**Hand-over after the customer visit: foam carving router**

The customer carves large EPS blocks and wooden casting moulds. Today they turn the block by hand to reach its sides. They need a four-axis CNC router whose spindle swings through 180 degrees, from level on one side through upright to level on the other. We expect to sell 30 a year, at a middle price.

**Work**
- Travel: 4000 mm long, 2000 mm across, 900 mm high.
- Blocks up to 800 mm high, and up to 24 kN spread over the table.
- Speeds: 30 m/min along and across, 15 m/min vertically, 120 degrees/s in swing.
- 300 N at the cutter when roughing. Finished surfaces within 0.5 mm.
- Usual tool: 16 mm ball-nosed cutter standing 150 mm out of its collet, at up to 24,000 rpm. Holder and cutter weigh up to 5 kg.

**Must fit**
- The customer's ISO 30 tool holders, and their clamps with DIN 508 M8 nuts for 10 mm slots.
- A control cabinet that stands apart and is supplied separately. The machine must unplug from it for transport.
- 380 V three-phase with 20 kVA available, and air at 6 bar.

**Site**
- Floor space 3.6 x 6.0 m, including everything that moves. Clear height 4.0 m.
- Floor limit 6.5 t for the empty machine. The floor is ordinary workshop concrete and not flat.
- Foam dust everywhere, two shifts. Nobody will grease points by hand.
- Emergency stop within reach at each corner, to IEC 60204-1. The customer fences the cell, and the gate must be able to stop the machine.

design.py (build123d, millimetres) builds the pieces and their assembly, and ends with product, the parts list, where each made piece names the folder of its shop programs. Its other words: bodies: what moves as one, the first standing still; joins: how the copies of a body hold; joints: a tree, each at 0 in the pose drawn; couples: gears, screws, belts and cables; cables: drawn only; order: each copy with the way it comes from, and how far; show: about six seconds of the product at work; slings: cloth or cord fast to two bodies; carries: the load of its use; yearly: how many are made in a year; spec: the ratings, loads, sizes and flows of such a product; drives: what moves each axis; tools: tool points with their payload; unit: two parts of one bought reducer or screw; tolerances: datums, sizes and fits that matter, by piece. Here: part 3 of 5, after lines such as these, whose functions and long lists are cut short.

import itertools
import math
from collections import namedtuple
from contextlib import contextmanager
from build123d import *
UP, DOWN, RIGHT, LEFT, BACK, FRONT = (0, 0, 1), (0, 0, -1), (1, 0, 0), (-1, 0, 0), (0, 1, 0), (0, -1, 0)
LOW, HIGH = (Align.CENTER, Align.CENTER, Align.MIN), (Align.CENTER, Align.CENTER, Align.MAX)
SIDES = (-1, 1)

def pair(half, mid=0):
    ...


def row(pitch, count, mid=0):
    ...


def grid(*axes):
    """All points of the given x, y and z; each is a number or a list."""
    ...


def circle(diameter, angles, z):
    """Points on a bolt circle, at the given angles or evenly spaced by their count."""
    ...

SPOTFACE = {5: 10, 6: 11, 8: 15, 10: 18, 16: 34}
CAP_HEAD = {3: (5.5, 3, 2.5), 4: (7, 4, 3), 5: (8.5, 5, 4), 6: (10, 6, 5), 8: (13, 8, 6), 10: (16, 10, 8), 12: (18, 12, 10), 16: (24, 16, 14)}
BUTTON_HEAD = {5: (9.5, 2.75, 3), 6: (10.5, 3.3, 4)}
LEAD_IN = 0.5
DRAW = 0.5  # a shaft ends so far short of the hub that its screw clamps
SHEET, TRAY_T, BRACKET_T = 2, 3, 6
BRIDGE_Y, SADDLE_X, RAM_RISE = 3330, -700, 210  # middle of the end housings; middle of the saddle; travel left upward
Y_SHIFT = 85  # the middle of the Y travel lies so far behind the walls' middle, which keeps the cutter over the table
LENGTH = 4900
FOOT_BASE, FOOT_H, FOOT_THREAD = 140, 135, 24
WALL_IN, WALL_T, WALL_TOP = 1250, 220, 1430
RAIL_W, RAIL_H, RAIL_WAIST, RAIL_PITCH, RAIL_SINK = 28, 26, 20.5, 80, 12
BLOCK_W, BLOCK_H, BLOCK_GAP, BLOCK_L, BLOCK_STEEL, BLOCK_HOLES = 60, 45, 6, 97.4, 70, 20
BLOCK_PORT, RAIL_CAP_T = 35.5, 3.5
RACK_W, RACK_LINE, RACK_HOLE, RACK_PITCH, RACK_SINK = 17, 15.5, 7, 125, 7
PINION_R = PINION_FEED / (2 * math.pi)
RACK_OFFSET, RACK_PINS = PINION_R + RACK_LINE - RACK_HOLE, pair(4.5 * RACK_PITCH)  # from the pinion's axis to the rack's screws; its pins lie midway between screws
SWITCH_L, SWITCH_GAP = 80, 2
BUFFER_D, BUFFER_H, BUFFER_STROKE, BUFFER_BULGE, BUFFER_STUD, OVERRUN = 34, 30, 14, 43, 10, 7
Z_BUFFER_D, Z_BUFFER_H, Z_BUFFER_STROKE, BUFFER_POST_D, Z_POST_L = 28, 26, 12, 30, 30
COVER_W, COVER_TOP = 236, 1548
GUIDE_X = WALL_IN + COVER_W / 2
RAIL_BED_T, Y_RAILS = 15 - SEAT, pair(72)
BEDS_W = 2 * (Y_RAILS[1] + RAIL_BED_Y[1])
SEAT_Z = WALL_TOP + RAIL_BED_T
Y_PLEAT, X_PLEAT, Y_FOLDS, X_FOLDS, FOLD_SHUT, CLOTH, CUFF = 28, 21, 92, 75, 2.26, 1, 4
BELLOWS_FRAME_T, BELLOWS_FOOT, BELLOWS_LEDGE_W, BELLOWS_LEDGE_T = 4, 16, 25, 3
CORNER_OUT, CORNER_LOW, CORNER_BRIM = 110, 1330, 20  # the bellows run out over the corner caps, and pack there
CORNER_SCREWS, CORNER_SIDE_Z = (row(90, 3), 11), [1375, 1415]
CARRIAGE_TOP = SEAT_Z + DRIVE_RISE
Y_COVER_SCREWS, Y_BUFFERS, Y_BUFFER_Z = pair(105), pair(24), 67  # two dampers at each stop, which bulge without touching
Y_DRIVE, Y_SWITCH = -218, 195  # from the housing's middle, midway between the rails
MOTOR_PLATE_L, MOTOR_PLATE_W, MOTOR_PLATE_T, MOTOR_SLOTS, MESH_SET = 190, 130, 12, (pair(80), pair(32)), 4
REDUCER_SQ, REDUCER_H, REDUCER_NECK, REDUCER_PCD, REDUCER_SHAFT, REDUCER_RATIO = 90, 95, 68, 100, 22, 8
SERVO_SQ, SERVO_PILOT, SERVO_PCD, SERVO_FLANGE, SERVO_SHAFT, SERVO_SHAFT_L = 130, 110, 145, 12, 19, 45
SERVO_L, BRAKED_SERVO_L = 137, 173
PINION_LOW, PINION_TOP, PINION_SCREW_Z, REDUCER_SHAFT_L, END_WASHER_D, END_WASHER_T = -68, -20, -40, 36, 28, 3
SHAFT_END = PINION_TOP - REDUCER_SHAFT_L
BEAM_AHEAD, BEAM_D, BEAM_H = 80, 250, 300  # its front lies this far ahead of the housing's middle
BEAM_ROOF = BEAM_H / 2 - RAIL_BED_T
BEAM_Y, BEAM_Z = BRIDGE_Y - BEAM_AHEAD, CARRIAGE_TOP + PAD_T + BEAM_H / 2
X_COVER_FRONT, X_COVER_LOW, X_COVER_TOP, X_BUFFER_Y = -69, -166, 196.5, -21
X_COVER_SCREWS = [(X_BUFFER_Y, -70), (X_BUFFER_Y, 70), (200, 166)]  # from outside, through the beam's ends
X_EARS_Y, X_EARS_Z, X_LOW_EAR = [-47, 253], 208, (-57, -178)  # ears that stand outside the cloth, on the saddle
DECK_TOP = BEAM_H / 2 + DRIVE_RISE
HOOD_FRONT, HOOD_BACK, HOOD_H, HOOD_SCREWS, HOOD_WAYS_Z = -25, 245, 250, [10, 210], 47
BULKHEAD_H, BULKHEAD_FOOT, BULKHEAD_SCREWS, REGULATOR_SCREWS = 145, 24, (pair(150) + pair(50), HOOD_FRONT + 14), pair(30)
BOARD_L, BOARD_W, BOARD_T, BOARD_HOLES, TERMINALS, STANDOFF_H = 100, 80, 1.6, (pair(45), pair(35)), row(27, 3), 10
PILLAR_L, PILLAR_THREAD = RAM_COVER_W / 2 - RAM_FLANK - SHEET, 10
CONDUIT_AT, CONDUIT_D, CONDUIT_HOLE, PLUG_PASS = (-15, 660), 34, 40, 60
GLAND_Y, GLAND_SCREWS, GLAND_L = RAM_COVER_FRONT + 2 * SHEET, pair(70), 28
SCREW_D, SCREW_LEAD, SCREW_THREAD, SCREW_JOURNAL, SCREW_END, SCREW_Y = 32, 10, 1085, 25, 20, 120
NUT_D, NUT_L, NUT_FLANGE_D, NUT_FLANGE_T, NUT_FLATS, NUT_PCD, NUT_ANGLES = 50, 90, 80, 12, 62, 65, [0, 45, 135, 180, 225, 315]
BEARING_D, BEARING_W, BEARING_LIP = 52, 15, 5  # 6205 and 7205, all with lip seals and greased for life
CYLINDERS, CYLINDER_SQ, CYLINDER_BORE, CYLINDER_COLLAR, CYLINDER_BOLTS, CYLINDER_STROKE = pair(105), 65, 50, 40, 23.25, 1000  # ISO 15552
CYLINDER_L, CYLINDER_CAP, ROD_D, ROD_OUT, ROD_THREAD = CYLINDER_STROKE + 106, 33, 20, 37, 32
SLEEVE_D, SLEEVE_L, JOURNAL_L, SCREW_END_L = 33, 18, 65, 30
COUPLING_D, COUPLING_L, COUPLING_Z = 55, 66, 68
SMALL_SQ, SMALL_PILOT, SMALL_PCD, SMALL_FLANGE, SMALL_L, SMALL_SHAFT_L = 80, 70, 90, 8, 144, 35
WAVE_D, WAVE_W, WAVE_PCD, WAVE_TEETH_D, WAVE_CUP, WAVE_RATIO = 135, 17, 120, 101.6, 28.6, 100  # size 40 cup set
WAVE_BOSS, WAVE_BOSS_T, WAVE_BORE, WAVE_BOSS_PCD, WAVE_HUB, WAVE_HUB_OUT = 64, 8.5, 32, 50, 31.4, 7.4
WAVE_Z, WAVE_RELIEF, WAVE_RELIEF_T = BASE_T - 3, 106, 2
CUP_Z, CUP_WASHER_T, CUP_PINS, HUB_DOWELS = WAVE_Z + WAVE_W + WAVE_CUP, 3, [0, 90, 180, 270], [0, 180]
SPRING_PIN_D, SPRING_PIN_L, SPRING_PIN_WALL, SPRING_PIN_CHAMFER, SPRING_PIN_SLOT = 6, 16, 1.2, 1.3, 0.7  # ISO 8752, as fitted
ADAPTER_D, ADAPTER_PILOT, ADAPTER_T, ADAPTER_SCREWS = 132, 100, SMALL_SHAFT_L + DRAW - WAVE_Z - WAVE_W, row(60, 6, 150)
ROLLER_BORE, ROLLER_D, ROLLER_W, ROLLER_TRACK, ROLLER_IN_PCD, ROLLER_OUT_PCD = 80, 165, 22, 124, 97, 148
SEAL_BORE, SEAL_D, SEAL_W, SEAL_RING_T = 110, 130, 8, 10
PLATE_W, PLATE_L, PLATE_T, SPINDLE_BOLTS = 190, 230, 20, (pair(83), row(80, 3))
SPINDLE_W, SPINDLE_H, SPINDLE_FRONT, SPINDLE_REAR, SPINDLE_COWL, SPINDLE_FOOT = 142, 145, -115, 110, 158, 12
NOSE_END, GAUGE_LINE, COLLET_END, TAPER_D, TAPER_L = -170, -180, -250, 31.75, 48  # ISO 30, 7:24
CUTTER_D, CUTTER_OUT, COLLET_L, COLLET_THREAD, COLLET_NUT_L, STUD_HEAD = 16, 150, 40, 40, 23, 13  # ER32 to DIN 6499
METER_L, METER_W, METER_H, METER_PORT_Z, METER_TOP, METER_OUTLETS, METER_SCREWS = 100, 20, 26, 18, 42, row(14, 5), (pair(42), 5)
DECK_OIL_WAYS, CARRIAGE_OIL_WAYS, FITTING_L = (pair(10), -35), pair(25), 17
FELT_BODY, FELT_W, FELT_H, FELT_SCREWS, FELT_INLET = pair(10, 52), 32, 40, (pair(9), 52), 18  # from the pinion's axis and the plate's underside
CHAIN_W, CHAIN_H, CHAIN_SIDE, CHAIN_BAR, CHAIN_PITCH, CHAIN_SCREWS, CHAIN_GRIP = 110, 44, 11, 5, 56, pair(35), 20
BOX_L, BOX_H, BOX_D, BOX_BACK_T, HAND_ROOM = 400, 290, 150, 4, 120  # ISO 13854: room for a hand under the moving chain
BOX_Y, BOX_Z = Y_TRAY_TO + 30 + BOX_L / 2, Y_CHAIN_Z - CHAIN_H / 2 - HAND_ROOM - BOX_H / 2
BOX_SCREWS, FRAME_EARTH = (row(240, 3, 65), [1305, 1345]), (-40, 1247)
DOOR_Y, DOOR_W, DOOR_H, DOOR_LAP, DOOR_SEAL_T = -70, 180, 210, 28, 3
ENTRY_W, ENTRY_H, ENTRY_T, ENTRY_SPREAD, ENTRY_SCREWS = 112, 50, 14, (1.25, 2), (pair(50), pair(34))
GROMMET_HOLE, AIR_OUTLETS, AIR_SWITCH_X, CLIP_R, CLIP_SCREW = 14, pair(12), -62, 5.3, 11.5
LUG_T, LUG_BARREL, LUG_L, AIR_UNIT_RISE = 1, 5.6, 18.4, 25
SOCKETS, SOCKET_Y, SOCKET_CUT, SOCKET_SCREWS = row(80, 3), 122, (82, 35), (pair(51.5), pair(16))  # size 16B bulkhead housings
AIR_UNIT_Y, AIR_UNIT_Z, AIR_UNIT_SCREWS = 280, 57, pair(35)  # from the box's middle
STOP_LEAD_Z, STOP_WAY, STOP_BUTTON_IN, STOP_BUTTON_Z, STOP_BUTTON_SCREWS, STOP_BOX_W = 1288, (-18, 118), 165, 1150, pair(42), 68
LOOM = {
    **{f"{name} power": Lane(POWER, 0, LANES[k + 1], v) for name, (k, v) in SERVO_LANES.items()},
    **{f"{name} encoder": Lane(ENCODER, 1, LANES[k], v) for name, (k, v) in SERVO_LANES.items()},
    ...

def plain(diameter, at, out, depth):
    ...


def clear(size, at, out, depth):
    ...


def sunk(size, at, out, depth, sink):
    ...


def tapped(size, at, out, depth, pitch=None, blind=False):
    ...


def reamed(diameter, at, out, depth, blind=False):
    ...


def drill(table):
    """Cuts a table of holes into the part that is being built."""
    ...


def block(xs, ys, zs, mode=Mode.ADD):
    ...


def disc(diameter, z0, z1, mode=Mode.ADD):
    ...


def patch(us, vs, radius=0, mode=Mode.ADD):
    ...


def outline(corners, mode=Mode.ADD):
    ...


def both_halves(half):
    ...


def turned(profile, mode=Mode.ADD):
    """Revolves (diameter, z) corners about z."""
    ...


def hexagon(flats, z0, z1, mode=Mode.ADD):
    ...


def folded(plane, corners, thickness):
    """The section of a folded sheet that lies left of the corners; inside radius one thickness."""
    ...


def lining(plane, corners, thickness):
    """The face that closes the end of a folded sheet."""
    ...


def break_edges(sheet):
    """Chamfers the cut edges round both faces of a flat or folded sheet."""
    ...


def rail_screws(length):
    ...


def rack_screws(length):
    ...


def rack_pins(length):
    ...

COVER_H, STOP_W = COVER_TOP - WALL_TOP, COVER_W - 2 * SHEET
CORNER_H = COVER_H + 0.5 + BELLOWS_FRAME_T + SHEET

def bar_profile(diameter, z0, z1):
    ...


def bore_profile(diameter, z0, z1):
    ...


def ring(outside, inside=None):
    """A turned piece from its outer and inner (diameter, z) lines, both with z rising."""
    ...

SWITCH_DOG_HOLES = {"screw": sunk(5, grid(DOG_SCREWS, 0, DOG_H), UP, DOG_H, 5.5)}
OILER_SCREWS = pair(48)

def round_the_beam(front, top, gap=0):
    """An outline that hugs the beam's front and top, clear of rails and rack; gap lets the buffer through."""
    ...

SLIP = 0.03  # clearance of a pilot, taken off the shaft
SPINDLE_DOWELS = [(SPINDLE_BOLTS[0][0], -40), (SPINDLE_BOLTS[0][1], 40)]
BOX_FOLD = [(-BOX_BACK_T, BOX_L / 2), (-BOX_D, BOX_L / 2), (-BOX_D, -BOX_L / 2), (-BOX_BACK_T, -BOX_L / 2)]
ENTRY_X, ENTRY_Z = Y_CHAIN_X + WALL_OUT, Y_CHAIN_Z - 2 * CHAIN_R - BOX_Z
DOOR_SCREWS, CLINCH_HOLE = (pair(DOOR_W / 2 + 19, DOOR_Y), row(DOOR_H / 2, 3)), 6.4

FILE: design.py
CONNECTOR_BOX_HOLES = {
    "socket": clear(4, grid(SHEET - BOX_D, [SOCKET_Y + y for y in SOCKET_SCREWS[0]], [z + s for z in SOCKETS for s in SOCKET_SCREWS[1]]), RIGHT, SHEET),
    "entry": clear(4, grid([ENTRY_X + x for x in ENTRY_SCREWS[0]], SHEET - BOX_L / 2, [ENTRY_Z + z for z in ENTRY_SCREWS[1]]), BACK, SHEET),
    "door": plain(CLINCH_HOLE, grid(SHEET - BOX_D, *DOOR_SCREWS), RIGHT, SHEET),
    "stop": plain(GROMMET_HOLE, [(STOP_WAY[0], -BOX_L / 2, STOP_WAY[1])], FRONT, SHEET),
    "air": plain(GROMMET_HOLE, grid(-40, BOX_L / 2, [AIR_UNIT_Z + z for z in AIR_OUTLETS]) + [(AIR_SWITCH_X, BOX_L / 2, AIR_UNIT_Z), (STOP_WAY[0], BOX_L / 2, STOP_WAY[1])], BACK, SHEET)}
BOX_BACK_HOLES = {
    "wall": clear(6, grid(-BOX_BACK_T, BOX_SCREWS[0], [z - BOX_Z for z in BOX_SCREWS[1]]), LEFT, BOX_BACK_T),
    "earth": tapped(6, [(-BOX_BACK_T, DOOR_Y, SOCKETS[0])], LEFT, BOX_BACK_T),
    "air": tapped(6, grid(-BOX_BACK_T, [AIR_UNIT_Y + y for y in AIR_UNIT_SCREWS], AIR_UNIT_Z + AIR_UNIT_RISE), LEFT, BOX_BACK_T)}
BOX_DOOR_HOLES = {"screw": clear(5, grid(-SHEET, *DOOR_SCREWS), LEFT, SHEET)}


def make_connector_box():
    with BuildPart() as box:
        extrude(folded(Plane.XY, BOX_FOLD, SHEET), amount=BOX_H / 2, both=True)
        with BuildSketch(Plane.YZ.offset(-BOX_D)):
            with Locations(*grid(SOCKET_Y, SOCKETS)):
                RectangleRounded(*SOCKET_CUT, 2)
            patch(pair(DOOR_W / 2, DOOR_Y), pair(DOOR_H / 2), 6)
        extrude(amount=SHEET, mode=Mode.SUBTRACT)
        with BuildSketch(Plane.XZ.offset(BOX_L / 2)):  # behind the cable entry
            patch(pair(ENTRY_W / 2, ENTRY_X), pair(ENTRY_H / 2, ENTRY_Z), 4)
        extrude(amount=-SHEET, mode=Mode.SUBTRACT)
        break_edges(box)
        drill(CONNECTOR_BOX_HOLES)
    return box.part


def make_box_back():
    with BuildPart() as back:  # hangs from the top beam, and carries the air unit too
        with BuildSketch(Plane.YZ):
            patch((-BOX_L / 2 - 10, AIR_UNIT_Y + 55), (-BOX_H / 2 - 10, BOX_SCREWS[1][1] + 15 - BOX_Z), 6)
            patch((FRAME_EARTH[0] - 55, FRAME_EARTH[0] + 12), pair(11, FRAME_EARTH[1] - BOX_Z), 6, Mode.SUBTRACT)  # lies on the beam, round the frame's earth screw
        extrude(amount=-BOX_BACK_T)
        break_edges(back)
        drill(BOX_BACK_HOLES)
    return back.part


def make_box_door():
    with BuildPart() as door:
        with BuildSketch(Plane.YZ):
            patch(pair(DOOR_W / 2 + DOOR_LAP, DOOR_Y), pair(DOOR_H / 2 + DOOR_LAP), 6)
        extrude(amount=-SHEET)
        drill(BOX_DOOR_HOLES)
    return door.part


def make_box_lid():
    with BuildPart() as lid:
        extrude(lining(Plane.XY, BOX_FOLD, SHEET), amount=SHEET / 2, both=True)
    return lid.part


# ---------------------------------------------------------------- bought parts
def make_cap_screw(size, length):
    across, high, key = CAP_HEAD[size]
    with BuildPart() as screw:
        turned([(0, -length), (size - 1.2, -length), (size, 0.6 - length), (size, 0), (across, 0), (across, high), (0, high)])
        hexagon(key, 0.45 * high, high, Mode.SUBTRACT)
    return screw.part


def make_button_screw(size, length):
    across, high, key = BUTTON_HEAD[size]
    with BuildPart() as screw:
        turned([(0, -length), (size - 1.2, -length), (size, 0.6 - length), (size, 0), (across, 0), (across, 0.15 * high), (0.85 * across, 0.55 * high), (size, high), (0, high)])
        hexagon(key, 0.3 * high, high, Mode.SUBTRACT)
    return screw.part


def make_set_screw(size, length):
    with BuildPart() as screw:
        disc(size, -length, 0)
        hexagon(size / 2, -size / 2, 0, Mode.SUBTRACT)
    return screw.part


def make_nut(size, flats, high):
    with BuildPart() as nut:
        hexagon(flats, 0, high)
        disc(size, 0, high, Mode.SUBTRACT)
    return nut.part


def make_washer(bore, outside, thick):
    with BuildPart() as washer:
        disc(outside, 0, thick)
        disc(bore, 0, thick, Mode.SUBTRACT)
    return washer.part


def make_dowel(diameter, length):
    with BuildPart() as pin:
        disc(diameter, 0, length)
        chamfer(pin.edges().filter_by(GeomType.CIRCLE), diameter / 10)
    return pin.part


def make_spring_pin():
    with BuildPart() as pin:  # its slot faces -y
        disc(SPRING_PIN_D, *pair(SPRING_PIN_L / 2))
        chamfer(pin.edges().filter_by(GeomType.CIRCLE), SPRING_PIN_CHAMFER, SPRING_PIN_WALL / 2)
        disc(SPRING_PIN_D - 2 * SPRING_PIN_WALL, *pair(SPRING_PIN_L / 2), Mode.SUBTRACT)
        block(pair(SPRING_PIN_SLOT / 2), (-SPRING_PIN_D, 0), pair(SPRING_PIN_L / 2), Mode.SUBTRACT)
    return pin.part


def make_levelling_foot():
    with BuildPart() as foot:
        ring([(FOOT_BASE, 0), (FOOT_BASE, 14), (60, 30), (FOOT_THREAD, 30), (FOOT_THREAD, FOOT_H)])
        hexagon(36, 30, 48)
    return foot.part


def rail_section(play):
    side, waist = RAIL_W / 2 + play, RAIL_WAIST / 2 + play
    with BuildSketch(Plane.YZ) as section:
        outline(both_halves([(side, -play), (side, 11.7 + play), (waist, 15 + play), (waist, 17.7 - play), (side, 20.8 - play), (side, RAIL_H - 1.3 + play), (side - 1.3, RAIL_H + play)]))
    return section.sketch


def rail_holes(length):
    return sunk(8, grid(rail_screws(length), 0, RAIL_H), UP, RAIL_H, RAIL_SINK)


def make_rail(length):
    with BuildPart() as rail:
        extrude(rail_section(0), amount=length / 2, both=True)
        drill({"screw": rail_holes(length)})
    return rail.part


BLOCK_THREADS = {"top": tapped(8, grid(pair(BLOCK_HOLES), pair(BLOCK_HOLES), BLOCK_H), UP, 10), "oil": tapped(6, [(BLOCK_L / 2, 0, BLOCK_PORT)], RIGHT, 7)}


def make_runner_block():
    with BuildPart() as runner:
        block(pair(BLOCK_STEEL / 2), pair(BLOCK_W / 2), (BLOCK_GAP, BLOCK_H))
        chamfer(runner.edges().filter_by(Axis.X).group_by(Axis.Z)[-1], 1)
        block(pair(BLOCK_L / 2), pair(BLOCK_W / 2 - 1), (BLOCK_GAP, BLOCK_H - 2))  # end caps with their wipers
        extrude(rail_section(0.05), amount=BLOCK_L, both=True, mode=Mode.SUBTRACT)
        drill(BLOCK_THREADS)
    return runner.part


def make_rail_cap():
    with BuildPart() as cap:
        ring(bar_profile(SPOTFACE[8] + 0.08, -RAIL_CAP_T, 0))
    return cap.part

def rack_pin_holes(length):
    return reamed(6, grid(rack_pins(length), 0, RACK_W), UP, RACK_W)


def rack_holes(length):
    return sunk(5, grid(rack_screws(length), 0, RACK_W), UP, RACK_W, RACK_SINK)


def make_rack(length):
    with BuildPart() as rack:  # drawn to its pitch line, which faces +y
        block(pair(length / 2), (-RACK_HOLE, RACK_LINE - RACK_HOLE), (0, RACK_W))
        drill({"screw": rack_holes(length), "pin": rack_pin_holes(length)})
    return rack.part


KEY_W, KEY_TOP, PINION_HUB = 6, 13.5, 42
PINION_THREADS = {"set": tapped(6, [(PINION_HUB / 2, 0, PINION_SCREW_Z)], RIGHT, PINION_HUB / 2 - KEY_TOP)}


def make_pinion():
    with BuildPart() as pinion:  # drawn to its pitch circle
        ring([*bar_profile(2 * PINION_R - 0.1, PINION_LOW, PINION_LOW + RACK_W), (PINION_HUB, PINION_LOW + RACK_W), (PINION_HUB, PINION_TOP)], bore_profile(REDUCER_SHAFT, PINION_LOW, PINION_TOP))
        disc(END_WASHER_D + 2, PINION_LOW, SHAFT_END - DRAW, Mode.SUBTRACT)  # for the end screw that takes the helix's thrust
        block((0, KEY_TOP + 0.2), pair(KEY_W / 2), (PINION_LOW, 0), Mode.SUBTRACT)
        drill(PINION_THREADS)
    return pinion.part


REDUCER_TOP = MOTOR_PLATE_T + REDUCER_H
REDUCER_THREADS = {
    "plate": tapped(6, circle(REDUCER_PCD, 4, MOTOR_PLATE_T), DOWN, 14),
    "motor": tapped(8, circle(SERVO_PCD, 4, REDUCER_TOP), UP, 16)}


def make_reducer_case():
    with BuildPart() as case:
        ring([*bar_profile(REDUCER_NECK - SLIP, -18, 0)[:2], (REDUCER_NECK - SLIP, MOTOR_PLATE_T)])
        with BuildSketch(Plane.XY.offset(MOTOR_PLATE_T)):
            RectangleRounded(REDUCER_SQ, REDUCER_SQ, 8)
        extrude(amount=REDUCER_H)
        with BuildSketch(Plane.XY.offset(REDUCER_TOP)):  # motor adapter
            RectangleRounded(SERVO_SQ, SERVO_SQ, 12)
        extrude(amount=-30)
        turned([(0, -18), (35.1, -18), (35.1, 24.9), (76, 24.9), (76, 55.1), (40.1, 55.1), (40.1, REDUCER_TOP - 7), (SERVO_PILOT, REDUCER_TOP - 7), (SERVO_PILOT, REDUCER_TOP), (0, REDUCER_TOP)], Mode.SUBTRACT)
        drill(REDUCER_THREADS)
    return case.part


CARRIER_THREADS = {"end": tapped(8, [(0, 0, SHAFT_END)], DOWN, 19)}


def make_reducer_carrier():
    with BuildPart() as carrier:  # planet carrier with the keyed output shaft
        ring([*bar_profile(REDUCER_SHAFT, SHAFT_END, 0)[:2], (REDUCER_SHAFT, PINION_TOP), (35, PINION_TOP), (35, 25), (72, 25), (72, 55)])
        block((0, KEY_TOP), pair(KEY_W / 2), (SHAFT_END + 3, PINION_TOP - 3))
        drill(CARRIER_THREADS)
        disc(12.2, 34, 55, Mode.SUBTRACT)
    return carrier.part


def make_reducer_sun():
    with BuildPart() as sun:  # sun pinion with the clamp hub for the motor's shaft
        ring([(12, 35), (12, 57), (40, 57), (40, REDUCER_TOP - 9)])
        disc(SERVO_SHAFT, REDUCER_TOP - SERVO_SHAFT_L - 1, REDUCER_TOP, Mode.SUBTRACT)
        block((0, 25), pair(0.75), (REDUCER_TOP - SERVO_SHAFT_L, REDUCER_TOP), Mode.SUBTRACT)
    return sun.part


SERVO_HOLES = clear(8, circle(SERVO_PCD, 4, SERVO_FLANGE), UP, SERVO_FLANGE)
SMALL_SERVO_HOLES = clear(6, circle(SMALL_PCD, 4, SMALL_FLANGE), UP, SMALL_FLANGE)
ENCODER_L, PLUG_OUT = 32, 26


def servo_plugs(square, length):
    """Mouths of the keyed power and encoder plugs, which face +x."""
    return [(square / 2 + PLUG_OUT, 0, length - ENCODER_L - 22), (square / 2 + PLUG_OUT, 0, length - ENCODER_L / 2)]


def servo_case(square, length, pilot, holes):
    """Flange face on z = 0 with the shaft below; stator, brake and encoder above."""
    body = length - ENCODER_L
    with BuildPart() as case:
        with BuildSketch():
            RectangleRounded(square, square, square / 12)
        extrude(amount=holes.depth)
        with BuildSketch() as stator:
            Rectangle(square, square)
            chamfer(stator.vertices(), square / 3)
        extrude(amount=body)
        ring([(pilot - SLIP, -3), (pilot - SLIP, length - 4), (pilot - 8, length)])
        for mouth, across in zip(servo_plugs(square, length), (26, 20)):
            with Locations(Plane(mouth, z_dir=RIGHT).location):
                Cylinder(across / 2, PLUG_OUT + square / 8, align=HIGH)
        turned([(0, -3), (SERVO_SHAFT + 0.1, -3), (SERVO_SHAFT + 0.1, 15.9), (square / 2 + 1, 15.9), (square / 2 + 1, body - 15.9), (SERVO_SHAFT + 0.1, body - 15.9), (SERVO_SHAFT + 0.1, body + 11), (0, body + 11)], Mode.SUBTRACT)
        drill({"flange": holes})
    return case.part


def servo_rotor(square, length, shaft):
    with BuildPart() as rotor:
        ring(bar_profile(SERVO_SHAFT, -shaft, length - ENCODER_L + 10))
        disc(square / 2, 16, length - ENCODER_L - 16)
    return rotor.part


def make_servo_case():
    return servo_case(SERVO_SQ, SERVO_L, SERVO_PILOT, SERVO_HOLES)


def make_servo_rotor():
    return servo_rotor(SERVO_SQ, SERVO_L, SERVO_SHAFT_L)


def make_z_servo_case():
    return servo_case(SERVO_SQ, BRAKED_SERVO_L, SERVO_PILOT, SERVO_HOLES)


def make_z_servo_rotor():
    return servo_rotor(SERVO_SQ, BRAKED_SERVO_L, SERVO_SHAFT_L)


def make_b_servo_case():
    return servo_case(SMALL_SQ, SMALL_L, SMALL_PILOT, SMALL_SERVO_HOLES)


B_ROTOR_THREADS = {"end": tapped(8, [(0, 0, -SMALL_SHAFT_L)], DOWN, 18)}


def make_b_servo_rotor():
    shoulder = WAVE_HUB_OUT - WAVE_Z - ADAPTER_T
    with BuildPart() as rotor:  # with a shoulder, a key and a tapped end for the wave generator
        add(servo_rotor(SMALL_SQ, SMALL_L, SMALL_SHAFT_L))
        disc(24, shoulder, -3.1)
        block((0, SERVO_SHAFT / 2 + 2.5), pair(KEY_W / 2), (1 - SMALL_SHAFT_L, shoulder - 2))
        drill(B_ROTOR_THREADS)
    return rotor.part


CLIP_GROOVE, CLIP_T, CLIP_Z = 23.9, 1.2, -SCREW_THREAD - BEARING_W  # DIN 471


def make_ball_screw():
    with BuildPart() as screw:  # its shoulder for the fixed bearings lies on z = 0
        ring([*bar_profile(SCREW_JOURNAL, -SCREW_THREAD - 20, 0)[:2], (SCREW_JOURNAL, CLIP_Z - CLIP_T - 0.1), (CLIP_GROOVE, CLIP_Z - CLIP_T - 0.1), (CLIP_GROOVE, CLIP_Z), (SCREW_JOURNAL, CLIP_Z),
              (SCREW_JOURNAL, -SCREW_THREAD), *bar_profile(SCREW_D, -SCREW_THREAD, 0), (SCREW_JOURNAL, 0), *bar_profile(SCREW_JOURNAL, 0, JOURNAL_L)[2:],
              (SCREW_END, JOURNAL_L), *bar_profile(SCREW_END, 0, JOURNAL_L + SCREW_END_L)[2:]])
    return screw.part


BALL_NUT_HOLES = {"flange": clear(8, circle(NUT_PCD, NUT_ANGLES, NUT_FLANGE_T), UP, NUT_FLANGE_T)}


def make_ball_nut():
    with BuildPart() as nut:
        with BuildSketch():
            Circle(NUT_FLANGE_D / 2)
            Rectangle(2 * NUT_FLANGE_D, NUT_FLATS, mode=Mode.INTERSECT)
        extrude(amount=NUT_FLANGE_T)
        disc(NUT_D - SLIP, NUT_FLANGE_T - NUT_L, 0)
        disc(SCREW_D, -NUT_L, NUT_FLANGE_T, Mode.SUBTRACT)
        drill(BALL_NUT_HOLES)
    return nut.part


def race(rows, play):
    """The line between a ball bearing's rings; each row of balls is drawn as a ridge in the outer ring."""
    ridges = [(d + play, k * BEARING_W + z) for k in range(rows) for d, z in ((33.6, 4.5), (31.2, 6.5), (31.2, 8.5), (33.6, 10.5))]
    return [(33.6 + play, 0), *ridges, (33.6 + play, rows * BEARING_W)]


def make_bearing_inner(rows):
    with BuildPart() as inner:
        ring(race(rows, 0), bore_profile(SCREW_JOURNAL, 0, rows * BEARING_W))
    return inner.part


def make_bearing_outer(rows):
    with BuildPart() as outer:
        ring(bar_profile(BEARING_D, 0, rows * BEARING_W), race(rows, 0.1))
    return outer.part


def make_circlip():
    with BuildPart() as clip:
        disc(31, 0, CLIP_T)
        disc(CLIP_GROOVE, 0, CLIP_T, Mode.SUBTRACT)
        block((0, 20), pair(1.5), (0, CLIP_T), Mode.SUBTRACT)
    return clip.part


def make_shaft_locknut():
    with BuildPart() as nut:
        ring(bar_profile(38, 0, 12), bore_profile(SCREW_JOURNAL, 0, 12))
        with PolarLocations(19, 4):
            Box(4, 5, 12, align=LOW, mode=Mode.SUBTRACT)
    return nut.part


def make_coupling():
    with BuildPart() as coupling:
        ring([*bar_profile(COUPLING_D, 0, 26), (44, 26), (44, 40), *bar_profile(COUPLING_D, 40, COUPLING_L)],
             [(SCREW_END, 0), (SCREW_END, COUPLING_L / 2), (SERVO_SHAFT, COUPLING_L / 2), (SERVO_SHAFT, COUPLING_L)])
        for span in ((0, 22), (COUPLING_L - 22, COUPLING_L)):  # the slits of its clamp hubs
            block((0, COUPLING_D), pair(0.75), span, Mode.SUBTRACT)
    return coupling.part


CYLINDER_THREADS = {"face": tapped(8, grid(pair(CYLINDER_BOLTS), pair(CYLINDER_BOLTS), 0), DOWN, 16)}
CYLINDER_PORT = (CYLINDER_SQ / 2 + 14, 0, CYLINDER_CAP / 2)


def make_cylinder_barrel():
    with BuildPart() as barrel:  # front face on z = 0, the rod points down
        with BuildSketch(Plane.XY, Plane.XY.offset(CYLINDER_L - CYLINDER_CAP)):
            RectangleRounded(CYLINDER_SQ, CYLINDER_SQ, 5)
        extrude(amount=CYLINDER_CAP)
        with BuildSketch():
            RectangleRounded(CYLINDER_SQ - 3, CYLINDER_SQ - 3, 10)
        extrude(amount=CYLINDER_L)
        disc(CYLINDER_COLLAR - 0.1, -27, 0)
        with Locations(Plane(CYLINDER_PORT, z_dir=RIGHT).location):  # push-in fitting on the rod side
            Cylinder(8, 15, align=HIGH)
        with Locations(Plane((CYLINDER_PORT[0], 0, CYLINDER_L - CYLINDER_PORT[2]), z_dir=RIGHT).location):  # the cap side breathes through a sintered filter
            Cylinder(7, 15, align=HIGH)
        disc(CYLINDER_BORE, CYLINDER_CAP, CYLINDER_L - CYLINDER_CAP, Mode.SUBTRACT)
        disc(ROD_D + 0.1, -27, CYLINDER_CAP, Mode.SUBTRACT)
        drill(CYLINDER_THREADS)
    return barrel.part


def make_cylinder_rod():
    top = ROD_OUT + CYLINDER_L - CYLINDER_CAP
    with BuildPart() as rod:  # its shoulder lies on z = 0
        ring([*bar_profile(16, -ROD_THREAD, 0)[:2], (16, 0), (ROD_D, 0), (ROD_D, top - 40), (CYLINDER_BORE - 0.1, top - 40), (CYLINDER_BORE - 0.1, top)])
    return rod.part


def make_buffer(diameter, height):
    with BuildPart() as buffer:
        disc(diameter, 0, height)
        fillet(buffer.edges().sort_by(Axis.Z)[-1], 5)
        disc(8, -BUFFER_STUD, 0)
    return buffer.part


def make_proximity_switch():
    with BuildPart() as switch:  # its sensing face lies on z = 0, shielded by the barrel
        ring([(11, 0), (12, LEAD_IN), (12, SWITCH_L - 3), (10, SWITCH_L - 3), (10, SWITCH_L)])
    return switch.part


CIRCULAR_SPLINE_HOLES = {"screw": clear(6, circle(WAVE_PCD, 12, WAVE_W), UP, WAVE_W)}
FLEXSPLINE_HOLES = {
    "screw": clear(6, circle(WAVE_BOSS_PCD, 8, WAVE_W + WAVE_CUP - WAVE_BOSS_T), DOWN, WAVE_BOSS_T),
    "pin": reamed(SPRING_PIN_D, circle(WAVE_BOSS_PCD, CUP_PINS, WAVE_W + WAVE_CUP - WAVE_BOSS_T), DOWN, WAVE_BOSS_T)}


def make_circular_spline():
    with BuildPart() as spline:
        ring(bar_profile(WAVE_D - SLIP, 0, WAVE_W), bore_profile(WAVE_TEETH_D + 0.2, 0, WAVE_W))
        drill(CIRCULAR_SPLINE_HOLES)
    return spline.part


def make_flexspline():
    top, cup = WAVE_W + WAVE_CUP, WAVE_TEETH_D - 0.7
    with BuildPart() as spline:
        turned([(cup, 0), (cup, WAVE_W), (cup - 1.2, WAVE_W + 1), (cup - 1.2, top - 5), (cup - 10, top - 0.6), (WAVE_BOSS, top - 0.6), (WAVE_BOSS, top), (WAVE_BORE + 1, top), (WAVE_BORE, top - 0.5),
                (WAVE_BORE, top - WAVE_BOSS_T), (WAVE_BOSS, top - WAVE_BOSS_T), (WAVE_BOSS, top - 1.8), (cup - 11, top - 1.8), (cup - 3.6, top - 5.5), (cup - 3.6, LEAD_IN), (cup - 2.6, 0)])
        drill(FLEXSPLINE_HOLES)
    return spline.part


def make_wave_generator():
    with BuildPart() as plug:
        ring(bar_profile(0.95 * WAVE_TEETH_D, 0.3, WAVE_W))
        turned([(78, 0), (89, 0), (89, WAVE_W / 2), (78, WAVE_W / 2)], Mode.SUBTRACT)  # the gap between its bearing's races
        disc(WAVE_HUB, -WAVE_HUB_OUT, WAVE_W)
        disc(SERVO_SHAFT, -WAVE_HUB_OUT, WAVE_W, Mode.SUBTRACT)
        block((0, SERVO_SHAFT / 2 + 2.8), pair(KEY_W / 2), (-WAVE_HUB_OUT, WAVE_W), Mode.SUBTRACT)
    return plug.part


ROLLER_THREADS = {"hub": tapped(5, circle(ROLLER_IN_PCD, 10, ROLLER_W), UP, ROLLER_W)}


def roller_track(play):
    return [(ROLLER_TRACK + play, 0), (ROLLER_TRACK + play, ROLLER_W / 2 - 6), (ROLLER_TRACK + 12 + play, ROLLER_W / 2), (ROLLER_TRACK + play, ROLLER_W / 2 + 6), (ROLLER_TRACK + play, ROLLER_W)]


def make_roller_outer():
    with BuildPart() as outer:
        ring(bar_profile(ROLLER_D, 0, ROLLER_W), roller_track(0.2))
        drill({"screw": clear(5, circle(ROLLER_OUT_PCD, 10, ROLLER_W), UP, ROLLER_W)})
    return outer.part


def make_roller_inner():
    with BuildPart() as inner:  # the crossed rollers are drawn as a ridge on this ring
        ring(roller_track(0), bore_profile(ROLLER_BORE, 0, ROLLER_W))
        drill(ROLLER_THREADS)
    return inner.part


def make_lip_seal():
    with BuildPart() as seal:
        turned([(SEAL_D - 1, 0), (SEAL_D, 0.5), (SEAL_D, SEAL_W), (SEAL_BORE + 3, SEAL_W), (SEAL_BORE, 3), (SEAL_BORE + 4, 1), (SEAL_BORE + 7, SEAL_W - 2), (SEAL_D - 4, SEAL_W - 2), (SEAL_D - 4, 0)])
    return seal.part


# The spindle's parts lie along z with the nose down and the foot toward +y; the pivot is at z = 0.
SPINDLE_FOOT_Y = SPINDLE_H / 2 - SPINDLE_FOOT
SPINDLE_HOLES = {
    "foot": clear(8, grid(SPINDLE_BOLTS[0], SPINDLE_FOOT_Y, SPINDLE_BOLTS[1]), FRONT, SPINDLE_FOOT),
    "dowel": reamed(8, [(x, SPINDLE_FOOT_Y, z) for x, z in SPINDLE_DOWELS], FRONT, SPINDLE_FOOT)}
SPINDLE_PLUG = (0, -SPINDLE_H / 2 - 70, 0)  # on the pivot: its swivel lets the conduit hang still, and the leads twist 90 degrees each way
TAPER = [(TAPER_D, GAUGE_LINE), (TAPER_D - TAPER_L * 7 / 24, GAUGE_LINE + TAPER_L)]


def spindle_section(z, inset=0):
    with BuildSketch(Plane.XY.offset(z)) as section:
        Rectangle(SPINDLE_W - 2 * inset, SPINDLE_H - 2 * inset)
        chamfer(section.vertices(), 18)
    return section.sketch


def make_spindle_body():
    with BuildPart() as body:
        extrude(spindle_section(SPINDLE_FRONT), amount=SPINDLE_REAR - SPINDLE_FRONT)
        with BuildSketch(Plane.XY.offset(SPINDLE_FRONT + 20)):  # cooling grooves
            with Locations(*grid(pair(SPINDLE_W / 2), row(16, 5))):
                Rectangle(6, 5)
        extrude(amount=SPINDLE_REAR - SPINDLE_FRONT, mode=Mode.SUBTRACT)
        block(pair(PLATE_W / 2), (SPINDLE_FOOT_Y, SPINDLE_H / 2), pair(95))
        turned([(0, SPINDLE_FRONT), (50.1, SPINDLE_FRONT), (50.1, -80.1), (71, -80.1), (71, 60.1), (35.1, 60.1), (35.1, 100), (0, 100)], Mode.SUBTRACT)
        drill(SPINDLE_HOLES)
    return body.part


def make_spindle_nose():
    with BuildPart() as nose:
        ring([(66, NOSE_END), (72, NOSE_END + 3), (72, SPINDLE_FRONT - 22), (100, SPINDLE_FRONT - 12), (100, SPINDLE_FRONT)], [(50.1, NOSE_END), (50.1, SPINDLE_FRONT)])
    return nose.part


def make_spindle_cowl():
    with BuildPart() as cowl:  # holds the fan and the tool release piston
        extrude(spindle_section(SPINDLE_REAR), amount=SPINDLE_COWL - SPINDLE_REAR)
        chamfer(cowl.edges().group_by(Axis.Z)[-1], 8)
        for across in (40, 64, 88):
            turned([(across, SPINDLE_COWL - 6), (across + 14, SPINDLE_COWL - 6), (across + 14, SPINDLE_COWL), (across, SPINDLE_COWL)], Mode.SUBTRACT)
    return cowl.part


def make_spindle_terminal_box():
    with BuildPart() as box:
        block((-50, 26), (-SPINDLE_H / 2 - 50, -SPINDLE_H / 2), (-26, 100))
        fillet(box.edges().filter_by(Axis.Y), 6)
        with Locations(Plane(SPINDLE_PLUG, z_dir=FRONT).location):
            Cylinder(22, 22, align=HIGH)
    return box.part


STUD_Z = TAPER[1][1]
COLLET_NOSE, COLLET_CONE = [(24, 0), (32, 7)], [(32, 8), (23, COLLET_L)]


def make_spindle_shaft():
    with BuildPart() as shaft:
        ring([(50, GAUGE_LINE), (50, -80), (70, -80), (70, 60), (35, 60), (35, 95)])
        turned([(0, GAUGE_LINE), *TAPER, (TAPER[1][0], 90), (0, 90)], Mode.SUBTRACT)
    return shaft.part


def make_spindle_drawbar():
    with BuildPart() as drawbar:  # its four fingers grip the pull stud
        ring([(TAPER[1][0], STUD_Z + 12), (TAPER[1][0], STUD_Z + 50), (10, STUD_Z + 50), (10, 0), (TAPER[1][0], 0), (TAPER[1][0], 90)])
        disc(STUD_HEAD, STUD_Z, STUD_Z + 40, Mode.SUBTRACT)
        with Locations((0, 0, STUD_Z)), PolarLocations(0, 2, angular_range=180):
            Box(TAPER_D, 1.5, 40, align=LOW, mode=Mode.SUBTRACT)
    return drawbar.part


def make_tool_holder():
    seat = [(d, COLLET_END + z) for d, z in COLLET_CONE]
    with BuildPart() as holder:  # threaded nose, gripper flange, taper and pull stud
        ring([(COLLET_THREAD, seat[0][1]), (COLLET_THREAD, GAUGE_LINE - 19), (50, GAUGE_LINE - 19), (50, GAUGE_LINE - 14), (44, GAUGE_LINE - 11), (50, GAUGE_LINE - 8), (50, GAUGE_LINE - 3),
              (TAPER_D, GAUGE_LINE - 3), *TAPER, (9, STUD_Z), (9, STUD_Z + 18), (STUD_HEAD, STUD_Z + 19), (STUD_HEAD, STUD_Z + 24)])
        turned([(0, seat[0][1]), *seat, (seat[1][0], seat[1][1] + 5), (0, seat[1][1] + 5)], Mode.SUBTRACT)
    return holder.part


def make_collet():
    with BuildPart() as collet:  # slit from both ends in turn
        ring(COLLET_NOSE + COLLET_CONE, bore_profile(CUTTER_D, 0, COLLET_L))
        for z, angle in ((-6, 0), (6, 30)):
            with Locations((0, 0, z)), PolarLocations(0, 3, angle, 180):
                Box(COLLET_THREAD, 0.8, COLLET_L, align=LOW, mode=Mode.SUBTRACT)
    return collet.part


def make_collet_nut():
    with BuildPart() as nut:
        ring([(42, 0), (50, 4), (50, COLLET_NUT_L)], [*COLLET_NOSE, (COLLET_THREAD, COLLET_NOSE[1][1]), (COLLET_THREAD, COLLET_NUT_L)])
        with PolarLocations(25, 6):  # notches for the spanner
            Box(5, 6, 10, align=LOW, mode=Mode.SUBTRACT)
    return nut.part


def make_cutter():
    with BuildPart() as cutter:  # two flutes and a ball nose
        disc(CUTTER_D, -CUTTER_OUT, COLLET_L)
        fillet(cutter.edges().sort_by(Axis.Z)[0], CUTTER_D / 2 - 1)
        for s in SIDES:
            block((0, s * CUTTER_D), (s * 2.5, s * CUTTER_D), (-CUTTER_OUT, -30), Mode.SUBTRACT)
    return cutter.part


LAMP_D, LAMP_LENS, LAMP_TOP = 42, (70, 165), 210


def make_lamp_base():
    with BuildPart() as base:
        ring([(8, -12), (8, 0), (LAMP_D, 0), (LAMP_D, LAMP_LENS[0]), (16, LAMP_LENS[0]), (16, LAMP_LENS[1]), (LAMP_D, LAMP_LENS[1]), (LAMP_D, LAMP_TOP - 4), (LAMP_D - 8, LAMP_TOP)])
    return base.part


def make_lamp_lens():
    with BuildPart() as lens:
        disc(LAMP_D, *LAMP_LENS)
        disc(16, *LAMP_LENS, Mode.SUBTRACT)
    return lens.part


OILER_HOLES = {"foot": clear(6, grid(0, OILER_SCREWS, 4), UP, 4)}
OILER_H = 170


def make_oiler():
    with BuildPart() as oiler:  # tank, pump head and filler
        with BuildSketch():
            RectangleRounded(72, 76, 10)
        extrude(amount=110)
        block(pair(38), pair(40), (110, OILER_H))
        block(pair(30), pair(57), (0, 4))
        with Locations((-15, -15, OILER_H)):
            Cylinder(14, 12, align=LOW)
        drill(OILER_HOLES)
    return oiler.part


METER_HOLES = {"foot": clear(5, grid(*METER_SCREWS, METER_H), UP, METER_H)}


def make_metering_block():
    with BuildPart() as meter:  # the main line runs through it along x; five piston valves stand on top
        Box(METER_L, METER_W, METER_H, align=LOW)
        with BuildSketch():
            with Locations(*grid(METER_OUTLETS, 0)):
                RegularPolygon(5, 6, major_radius=False)
        extrude(amount=METER_TOP)
        drill(METER_HOLES)
    return meter.part


def make_oil_fitting():
    with BuildPart() as fitting:
        ring([(6, -5), (6, 0), (9.8, 0), (9.8, FITTING_L - 2.2), (8, FITTING_L - 2.2), (8, FITTING_L)])
        hexagon(10, 0, 4)
        disc(3, -5, FITTING_L, Mode.SUBTRACT)
    return fitting.part


PINION_OILER_THREADS = {"top": tapped(5, grid(*FELT_SCREWS, 0), UP, 12)}


def make_pinion_oiler():
    with BuildPart() as oiler:  # its felt tongue wipes the pinion's teeth, which carry the oil along the rack
        block(pair(FELT_W / 2), FELT_BODY, (-FELT_H, 0))
        block(pair(6), (PINION_R + 0.2, FELT_BODY[0]), (-FELT_H, 13 - FELT_H))
        drill(PINION_OILER_THREADS)
    return oiler.part


AIR_UNIT_HOLES = {"bracket": clear(6, grid(-3, AIR_UNIT_SCREWS, AIR_UNIT_RISE), LEFT, 3)}


def make_air_unit():
    with BuildPart() as unit:  # bowl, regulator knob and gauge on one body
        block((-3, 0), pair(45), (0, AIR_UNIT_RISE + 10))
        block((-65, -3), pair(25), pair(22))
        with Locations((-40, 0, 0)):
            disc(42, -120, 0)
            disc(34, 0, 70)
        with Locations(Plane((-65, 0, 0), z_dir=LEFT).location):
            Cylinder(20, 18, align=LOW)
        with Locations(Plane((-40, 25, 0), z_dir=BACK).location):  # inlet with a sliding shut-off and dump valve
            Cylinder(12, 35, align=LOW)
            Cylinder(5, 55, align=LOW)
        drill(AIR_UNIT_HOLES)
    return unit.part


REGULATOR_SQ, REGULATOR_PORTS = 44, row(14, 3, HOOD_WAYS_Z + 14)
REGULATOR_HOLES = {"foot": clear(5, grid(REGULATOR_SCREWS, 0, 3), UP, 3)}


def make_balance_regulator():
    with BuildPart() as regulator:  # two outlets and the inlet face -y
        block(pair(37), pair(10), (0, 3))
        Box(REGULATOR_SQ, REGULATOR_SQ, 90, align=LOW)
        ring([(40, 90), (40, 115), (12, 120), (12, 130), (32, 130), (32, 145)])
        drill(REGULATOR_HOLES)
    return regulator.part


def make_earth_lug():
    with BuildPart() as lug:  # its wire leaves toward +x
        disc(12, 0, LUG_T)
        block((0, LUG_L - 5), pair(2.4), (0, LUG_T))
        with Locations(Plane((LUG_L, 0, LUG_BARREL / 2 + 0.1), z_dir=RIGHT).location):
            Cylinder(LUG_BARREL / 2, 6.2, align=HIGH)
        disc(6.4, 0, LUG_T, Mode.SUBTRACT)
    return lug.part


def make_cable_clip():
    with BuildPart() as clip:  # the lead lies along y, on +x of the screw
        block((-6, CLIP_SCREW), pair(6), (0, SHEET))
        with Locations(Plane((CLIP_SCREW, 0, CLIP_R), z_dir=BACK).location):
            Cylinder(CLIP_R - 0.1, 14.4)
            Cylinder(3, 14.4, mode=Mode.SUBTRACT)
        disc(5.3, 0, SHEET, Mode.SUBTRACT)
    return clip.part


def make_cover_pillar():
    with BuildPart() as pillar:
        hexagon(10, 0, PILLAR_L)
        disc(6, -PILLAR_THREAD, 0)
        disc(6, PILLAR_L - PILLAR_THREAD, PILLAR_L, Mode.SUBTRACT)
    return pillar.part


STOP_BOX_HOLES = {"lug": clear(5, grid(0, STOP_BUTTON_SCREWS, 3), UP, 3)}


def make_stop_box():
    with BuildPart() as box:
        with BuildSketch():
            RectangleRounded(STOP_BOX_W, STOP_BOX_W, 6)
        extrude(amount=54)
        block(pair(10), pair(50), (0, 3))
        disc(22, 30, 54, Mode.SUBTRACT)
        drill(STOP_BOX_HOLES)
    return box.part


def make_stop_button():
    with BuildPart() as button:
        ring([(22, 30), (22, 54), (29, 54), (29, 70), (40, 70), (40, 80), (30, 86)])
    return button.part


SOCKET_HOLES = {"flange": clear(4, grid(-4, *SOCKET_SCREWS), LEFT, 4)}


def make_socket(key):
    with BuildPart() as socket:  # its flange lies on x = 0, the insert reaches into the box
        block((-4, 0), pair(57), pair(22))
        block((-29, 0), pair(46.5), pair(21.5))
        block((0, 18), pair(SOCKET_CUT[0] / 2 - 2), pair(SOCKET_CUT[1] / 2 - 1))
        block((-29, -14), pair(40), pair(17), Mode.SUBTRACT)
        block((-27, -14), (36, 40), pair(4, key))  # coding key
        drill(SOCKET_HOLES)
    return socket.part


CABLE_ENTRY_HOLES = {"flange": clear(4, grid(ENTRY_SCREWS[0], -4, ENTRY_SCREWS[1]), FRONT, 4)}


def make_cable_entry():
    with BuildPart() as entry:  # seals and grips each lead of the loom in a hole of its own
        with BuildSketch(Plane.XZ):
            RectangleRounded(ENTRY_W + 18, ENTRY_H + 34, 6)
        extrude(amount=4)
        block(pair(ENTRY_W / 2 + 3), (-ENTRY_T, 0), pair(ENTRY_H / 2 + 2))
        drill({name: plain(kind[0], [(u * ENTRY_SPREAD[0], -ENTRY_T, -v * ENTRY_SPREAD[1])], FRONT, ENTRY_T) for name, (kind, _, u, v) in LOOM.items()})
        drill(CABLE_ENTRY_HOLES)
    return entry.part


def make_door_seal():
    with BuildPart() as seal:  # the door squeezes it by a third
        with BuildSketch(Plane.YZ):
            patch(pair(DOOR_W / 2 + 12, DOOR_Y), pair(DOOR_H / 2 + 12))
            patch(pair(DOOR_W / 2 + 2, DOOR_Y), pair(DOOR_H / 2 + 2), mode=Mode.SUBTRACT)
        extrude(amount=-DOOR_SEAL_T)
    return seal.part


def make_clinch_nut():
    with BuildPart() as nut:
        ring([(CLINCH_HOLE, -0.9), (CLINCH_HOLE, 0), (8.7, 0), (8.7, 2)], [(5, -0.9), (5, 2)])
    return nut.part


def make_conduit_gland():
    with BuildPart() as gland:
        ring([(CONDUIT_HOLE, -12), (CONDUIT_HOLE, 0), (44, 0), (44, GLAND_L - 4), (40, GLAND_L)])
        hexagon(46, 0, 8)
        disc(CONDUIT_D + 0.5, -12, GLAND_L, Mode.SUBTRACT)
    return gland.part


def make_grommet():
    with BuildPart() as grommet:  # its groove takes the sheet that lies below z = 0
        ring([(GROMMET_HOLE - 1, -SHEET - 2), (GROMMET_HOLE + 1.6, -SHEET - 0.5), (GROMMET_HOLE + 1.6, -SHEET), (GROMMET_HOLE, -SHEET), (GROMMET_HOLE, 0), (GROMMET_HOLE + 4, 0), (GROMMET_HOLE + 3, 1.5)])
        disc(8, -SHEET - 2, 2, Mode.SUBTRACT)
    return grommet.part


def make_standoff():
    with BuildPart() as standoff:
        hexagon(5.5, 0, STANDOFF_H)
        disc(3, -6, 0)
        disc(3, STANDOFF_H - 6, STANDOFF_H, Mode.SUBTRACT)
    return standoff.part


def pleats(plane, length, folds, pleat, section):
    """Cloth that zigzags between crest and root along the plane's normal, with a plain cuff on each end frame."""
    start = BELLOWS_FRAME_T + CUFF
    stations = [(BELLOWS_FRAME_T, 0), *[(start + (length - 2 * start) * k / (2 * folds), pleat * (k % 2)) for k in range(2 * folds + 1)], (length - BELLOWS_FRAME_T, 0)]
    rims = [[plane.from_local_coords((u, v, s)) for u, v in section(depth)] for s, depth in stations]
    walls = [Face(Wire.make_polygon([a[k - 1], a[k], b[k], b[k - 1]])) for a, b in zip(rims, rims[1:]) for k in range(len(a))]
    return Solid(Shell([Face(Wire.make_polygon(rims[0])), *walls, Face(Wire.make_polygon(rims[-1]))])).fix()


Y_HEM, X_HEM = BELLOWS_LEDGE_T + 0.5, BEAM_ROOF + SHEET


def y_pleat(depth):
    side, top = COVER_W / 2 - depth, COVER_H - depth
    return [(side, Y_HEM), (side, top), (-side, top), (-side, Y_HEM), (CLOTH - side, Y_HEM), (CLOTH - side, top - CLOTH), (side - CLOTH, top - CLOTH), (side - CLOTH, Y_HEM)]


def x_pleat(depth):
    front, top, back = X_COVER_FRONT + depth, X_COVER_TOP - depth, BEAM_D - depth
    return [(front, X_COVER_LOW), (front + CLOTH, X_COVER_LOW), (front + CLOTH, top - CLOTH), (back - CLOTH, top - CLOTH), (back - CLOTH, X_HEM), (back, X_HEM), (back, top), (front, top)]


def make_y_bellows(length):
    with BuildPart() as bellows:  # runs from y = 0 toward -y
        add(pleats(Plane.XZ, length, Y_FOLDS, Y_PLEAT, y_pleat))
    return bellows.part


def make_x_bellows(length):
    with BuildPart() as bellows:  # runs from x = 0 toward +x
        add(pleats(Plane.YZ, length, X_FOLDS, X_PLEAT, x_pleat))
    return bellows.part


# Every screw of a bellows has its head outside the cloth.
BELLOWS_FOOT_Z = CARRIAGE_TOP - WALL_TOP
CARRIAGE_FRAME_HOLES = {"foot": clear(5, grid(Y_COVER_SCREWS, BELLOWS_FOOT / 2, BELLOWS_FOOT_Z + BELLOWS_FRAME_T), UP, BELLOWS_FRAME_T)}
CORNER_FRAME_THREADS = {"cap": tapped(5, grid(*CORNER_SCREWS, CORNER_H - SHEET), UP, BELLOWS_FRAME_T)}
SADDLE_FRAME_HOLES = {"ear": clear(5, grid(BELLOWS_FRAME_T / 2, X_EARS_Y, X_EARS_Z) + [(BELLOWS_FRAME_T / 2, *X_LOW_EAR)], RIGHT, BELLOWS_FRAME_T)}
BEAM_FRAME_THREADS = {"end": tapped(5, [(BELLOWS_FRAME_T / 2, y, z) for y, z in X_COVER_SCREWS], RIGHT, BELLOWS_FRAME_T)}


def make_carriage_frame():
    with BuildPart() as frame:  # its foot is screwed to the carriage from above
        with BuildSketch(Plane.XZ):
            patch(pair(COVER_W / 2), (BELLOWS_LEDGE_T + 3, COVER_H))
            patch(pair(BEDS_W / 2 + 2), (0, RAIL_BED_T + RAIL_H + 4), mode=Mode.SUBTRACT)
            patch(pair(Y_BUFFERS[1] + BUFFER_BULGE / 2 + 1), (0, Y_BUFFER_Z + BUFFER_BULGE / 2 + 1), mode=Mode.SUBTRACT)
        extrude(amount=BELLOWS_FRAME_T)
        for x in Y_COVER_SCREWS:
            block(pair(9, x), (0, BELLOWS_FOOT), (BELLOWS_FOOT_Z, BELLOWS_FOOT_Z + BELLOWS_FRAME_T))
        drill(CARRIAGE_FRAME_HOLES)
    return frame.part


def make_corner_frame():
    top = CORNER_H - SHEET
    with BuildPart() as frame:  # its flange is screwed under the corner cap's brim
        block(pair(COVER_W / 2), (0, BELLOWS_FRAME_T), (Y_HEM, top))
        block(pair(COVER_W / 2), (0, CORNER_BRIM - SHEET), (top - BELLOWS_FRAME_T, top))
        chamfer(frame.edges().filter_by(Axis.X).group_by(Axis.Z)[-1].sort_by(Axis.Y)[0], SHEET)
        drill(CORNER_FRAME_THREADS)
    return frame.part

def make_saddle_frame():
    with BuildPart() as frame:
        with BuildSketch(Plane.YZ):
            outline(round_the_beam(X_COVER_FRONT, X_COVER_TOP, BUFFER_BULGE / 2 + 1))
            with Locations(*[(y, z - math.copysign(6, z)) for _, y, z in SADDLE_FRAME_HOLES["ear"].at]):
                RectangleRounded(14, 28, 3)
        extrude(amount=BELLOWS_FRAME_T / 2, both=True)
        drill(SADDLE_FRAME_HOLES)
    return frame.part


def make_beam_frame():
    with BuildPart() as frame:
        with BuildSketch(Plane.YZ):
            patch((X_COVER_FRONT, BEAM_D), (X_COVER_LOW, X_COVER_TOP))
            patch((RAIL_BED_T - 8, BEAM_D), (X_COVER_LOW, BEAM_ROOF + 8), mode=Mode.SUBTRACT)  # clears the beam and its seams
            patch((RAIL_BED_T - 8, BEAM_D - X_PLEAT), (0, BEAM_H / 2 + 8), mode=Mode.SUBTRACT)
        extrude(amount=BELLOWS_FRAME_T / 2, both=True)
        drill(BEAM_FRAME_THREADS)
    return frame.part


CHAIN_END_T = 7
CHAIN_END_THREADS = {"screw": tapped(6, grid(0, CHAIN_SCREWS, 0), UP, CHAIN_END_T)}


def make_chain_end():
    inside, tip = CHAIN_W / 2 - CHAIN_SIDE, CHAIN_PITCH - CHAIN_GRIP
    with BuildPart() as link:  # the last link of a drag chain: two side plates, a cross bar and the tapped bracket
        with BuildSketch(Plane.XZ.offset(inside), Plane.XZ.offset(-CHAIN_W / 2)) as plate:
            patch((-CHAIN_GRIP, tip), (-CHAIN_H, 0))
            fillet(plate.vertices().group_by(Axis.X)[0], 8)
        extrude(amount=CHAIN_SIDE)
        block(pair(CHAIN_GRIP / 2), pair(inside), (-CHAIN_END_T, 0))
        block(pair(CHAIN_GRIP / 2), pair(inside), (-CHAIN_H, CHAIN_BAR - CHAIN_H))
        for y in row(11, 7):  # the leads are tied to this comb
            block((-CHAIN_GRIP, 0), pair(3, y), (-CHAIN_END_T, -3))
        drill(CHAIN_END_THREADS)
    return link.part


# ---------------------------------------------------------------- places, in the order of assembly
PLACES, BODIES, JOINS, STEPS = {}, {}, [], [[]]


def facing(point, out, along=None):
    return Plane(point, x_dir=along, z_dir=out).location


def spot(frame, *point):
    return (frame * Pos(*point)).position


def heading(frame, way):
    return [round(v, 6) for v in spot(frame, *way) - frame.position]


def copies(body, piece, *places):
    known = PLACES.setdefault(piece, [])
    names = [f"{piece}-{len(known) + k + 1}" for k in range(len(places))]
    known += places
    BODIES.setdefault(body, []).extend(names)
    return names


def step(names, way, travel):
    STEPS[-1].append({"put": names, "from": list(way), "travel": travel})
    return names


def by_way(*moves):
    """The last step takes these moves, from its place outward."""
    STEPS[-1][-1] = {"put": STEPS[-1][-1]["put"], "path": [list(move) for move in moves]}


def put(body, piece, places, way=UP, travel=300):
    return step(copies(body, piece, *(places if isinstance(places, list) else [places])), way, travel)


def unit(place, way, travel, *parts):
    """The parts of one bought unit, as (body, piece), which go in together."""
    return step([copies(body, piece, place)[0] for body, piece in parts], way, travel)


def join(how, these, those):
    JOINS.extend([a, b, how] for a in these for b in those)
    return these


def join_each(how, these, those):
    JOINS.extend([a, b, how] for a, b in zip(these, those))
    return these


@contextmanager
def group(name, way=UP, travel=600):
    STEPS.append([])
    yield
    steps = STEPS.pop()
    STEPS[-1].append({"group": name, "steps": steps})
    step([f"@{name}"], way, travel)


def screws(body, frame, holes, length, head="Cap", lift=0, reach=0):
    """lift is what lies under the heads; reach is how far down an opening the driver has to go."""
    seats = [frame * facing(Vector(point) + Vector(holes.out) * (lift - holes.sink), holes.out) for point in holes.at]
    return put(body, f"{head} screw M{holes.size}x{length}", seats, heading(frame, holes.out), length + holes.sink + reach + 15)


def dowels(body, frame, holes, length, proud, into):
    seats = [frame * facing(Vector(point) + Vector(holes.out) * (proud - length), holes.out) for point in holes.at]
    return join("press", put(body, f"Dowel {holes.size}x{length}", seats, heading(frame, holes.out), length + 15), into)  # m6 in H7: tapped in with retaining compound


def grommets(body, frame, holes, into):
    join("snap", put(body, "Grommet", [frame * facing(point, holes.out) for point in holes.at], heading(frame, holes.out), 12), into)


def earth(body, frame, holes, along, name=None):
    """An earth screw on bare metal, with its lug pointing along the given way."""
    lug = EARTHS[name or body] = frame * facing(holes.at[0], holes.out, along)
    put(body, "Earth lug", lug, heading(frame, holes.out), 20)
    screws(body, frame, holes, 10, lift=LUG_T)


def from_side(holes, side):
    """The holes of a plate that lies about x = 0, entered from that side."""
    return holes._replace(at=[(side * x, y, z) for x, y, z in holes.at], out=(side, 0, 0))


def fit_switch(body, frame, holes, reach):
    """Screws a proximity switch in until its face lies reach below the tapped hole's mouth, and gives its tail."""
    mouth, way = frame * facing(holes.at[0], holes.out), heading(frame, holes.out)
    put(body, "Proximity switch", mouth * Pos(0, 0, -reach), way, 90)
    put(body, "Switch nut", mouth, way, 50)
    return spot(mouth, 0, 0, SWITCH_L - reach)


def weld_beds(body, piece, frame, middles, onto):
    return [join("weld", put(body, piece, frame * Pos(x, 0, 0), heading(frame, UP)), onto)[0] for x in middles]


def fit_rails(body, piece, length, frames, bare=False):
    """Each rail is pressed to its shoulder and screwed down; one without a bellows has its screws capped flush."""
    for frame in frames:
        rail = put(body, piece, frame, heading(frame, UP), 100)
        screws(body, frame, rail_holes(length), 25)
        if bare:
            join("press", put(body, "Rail cap", [frame * Pos(*point) for point in rail_holes(length).at], heading(frame, UP), 15), rail)


def on_rails(rails, along, end):
    """Places of the blocks at one end of a slide, with their oil ports turned to its middle."""
    return [rail * Pos(along, 0, 0) * TURN[-end] for rail in rails]


def fit_oil_fittings(body, blocks):
    put(body, "Oil fitting", [at * facing(BLOCK_THREADS["oil"].at[0], RIGHT, BACK) for at in blocks], heading(blocks[0], RIGHT), 20)


def fit_rack(body, piece, length, frame, dogs):
    rack = put(body, piece, frame, UP, 100)
    screws(body, frame, rack_holes(length), 20)
    dowels(body, frame, rack_pin_holes(length), 28, 0, rack)
    for dog in dogs:
        put(body, "Switch dog", dog, UP, 100)
        screws(body, dog, SWITCH_DOG_HOLES["screw"], 12)
    return rack[0]


def fit_z_buffer(body, frame, holes, length):
    post = frame * Pos(*holes.at[0]) * Pos(0, 0, holes.depth)
    put(body, "Z buffer post", post, UP, 60)
    screws(body, frame, holes, length)
    put(body, "Z buffer", post * Pos(0, 0, Z_POST_L), UP, 60)


HAND = {-1: "Left", 1: "Right"}
TURN = {1: Rot(0, 0, 0), -1: Rot(0, 0, 180)}
BED = Pos(0, LENGTH / 2, 0)
WALL = {s: BED * TURN[s] for s in SIDES}
WALL_END = {(s, e): Pos(s * GUIDE_X, (1 + e) * LENGTH / 2, WALL_TOP) * TURN[-e] for s in SIDES for e in SIDES}
GUIDE = {s: BED * Pos(s * GUIDE_X, 0, SEAT_Z) for s in SIDES}
CARRIAGE = {s: Pos(s * GUIDE_X, BRIDGE_Y, CARRIAGE_TOP) for s in SIDES}
Y_BEDS_AT = {s: [GUIDE[s] * facing((x, 0, 0), UP, way) for x, way in zip(Y_RAILS, (BACK, FRONT))] for s in SIDES}
Y_RACK_AT = {s: GUIDE[s] * facing((-RACK_OFFSET, Y_SHIFT + Y_DRIVE, 0), UP, FRONT) for s in SIDES}
BEAM = Pos(0, BEAM_Y, BEAM_Z)
SADDLE = BEAM * Pos(SADDLE_X, 0, 0)
DECK = SADDLE * Pos(0, 0, DECK_TOP)
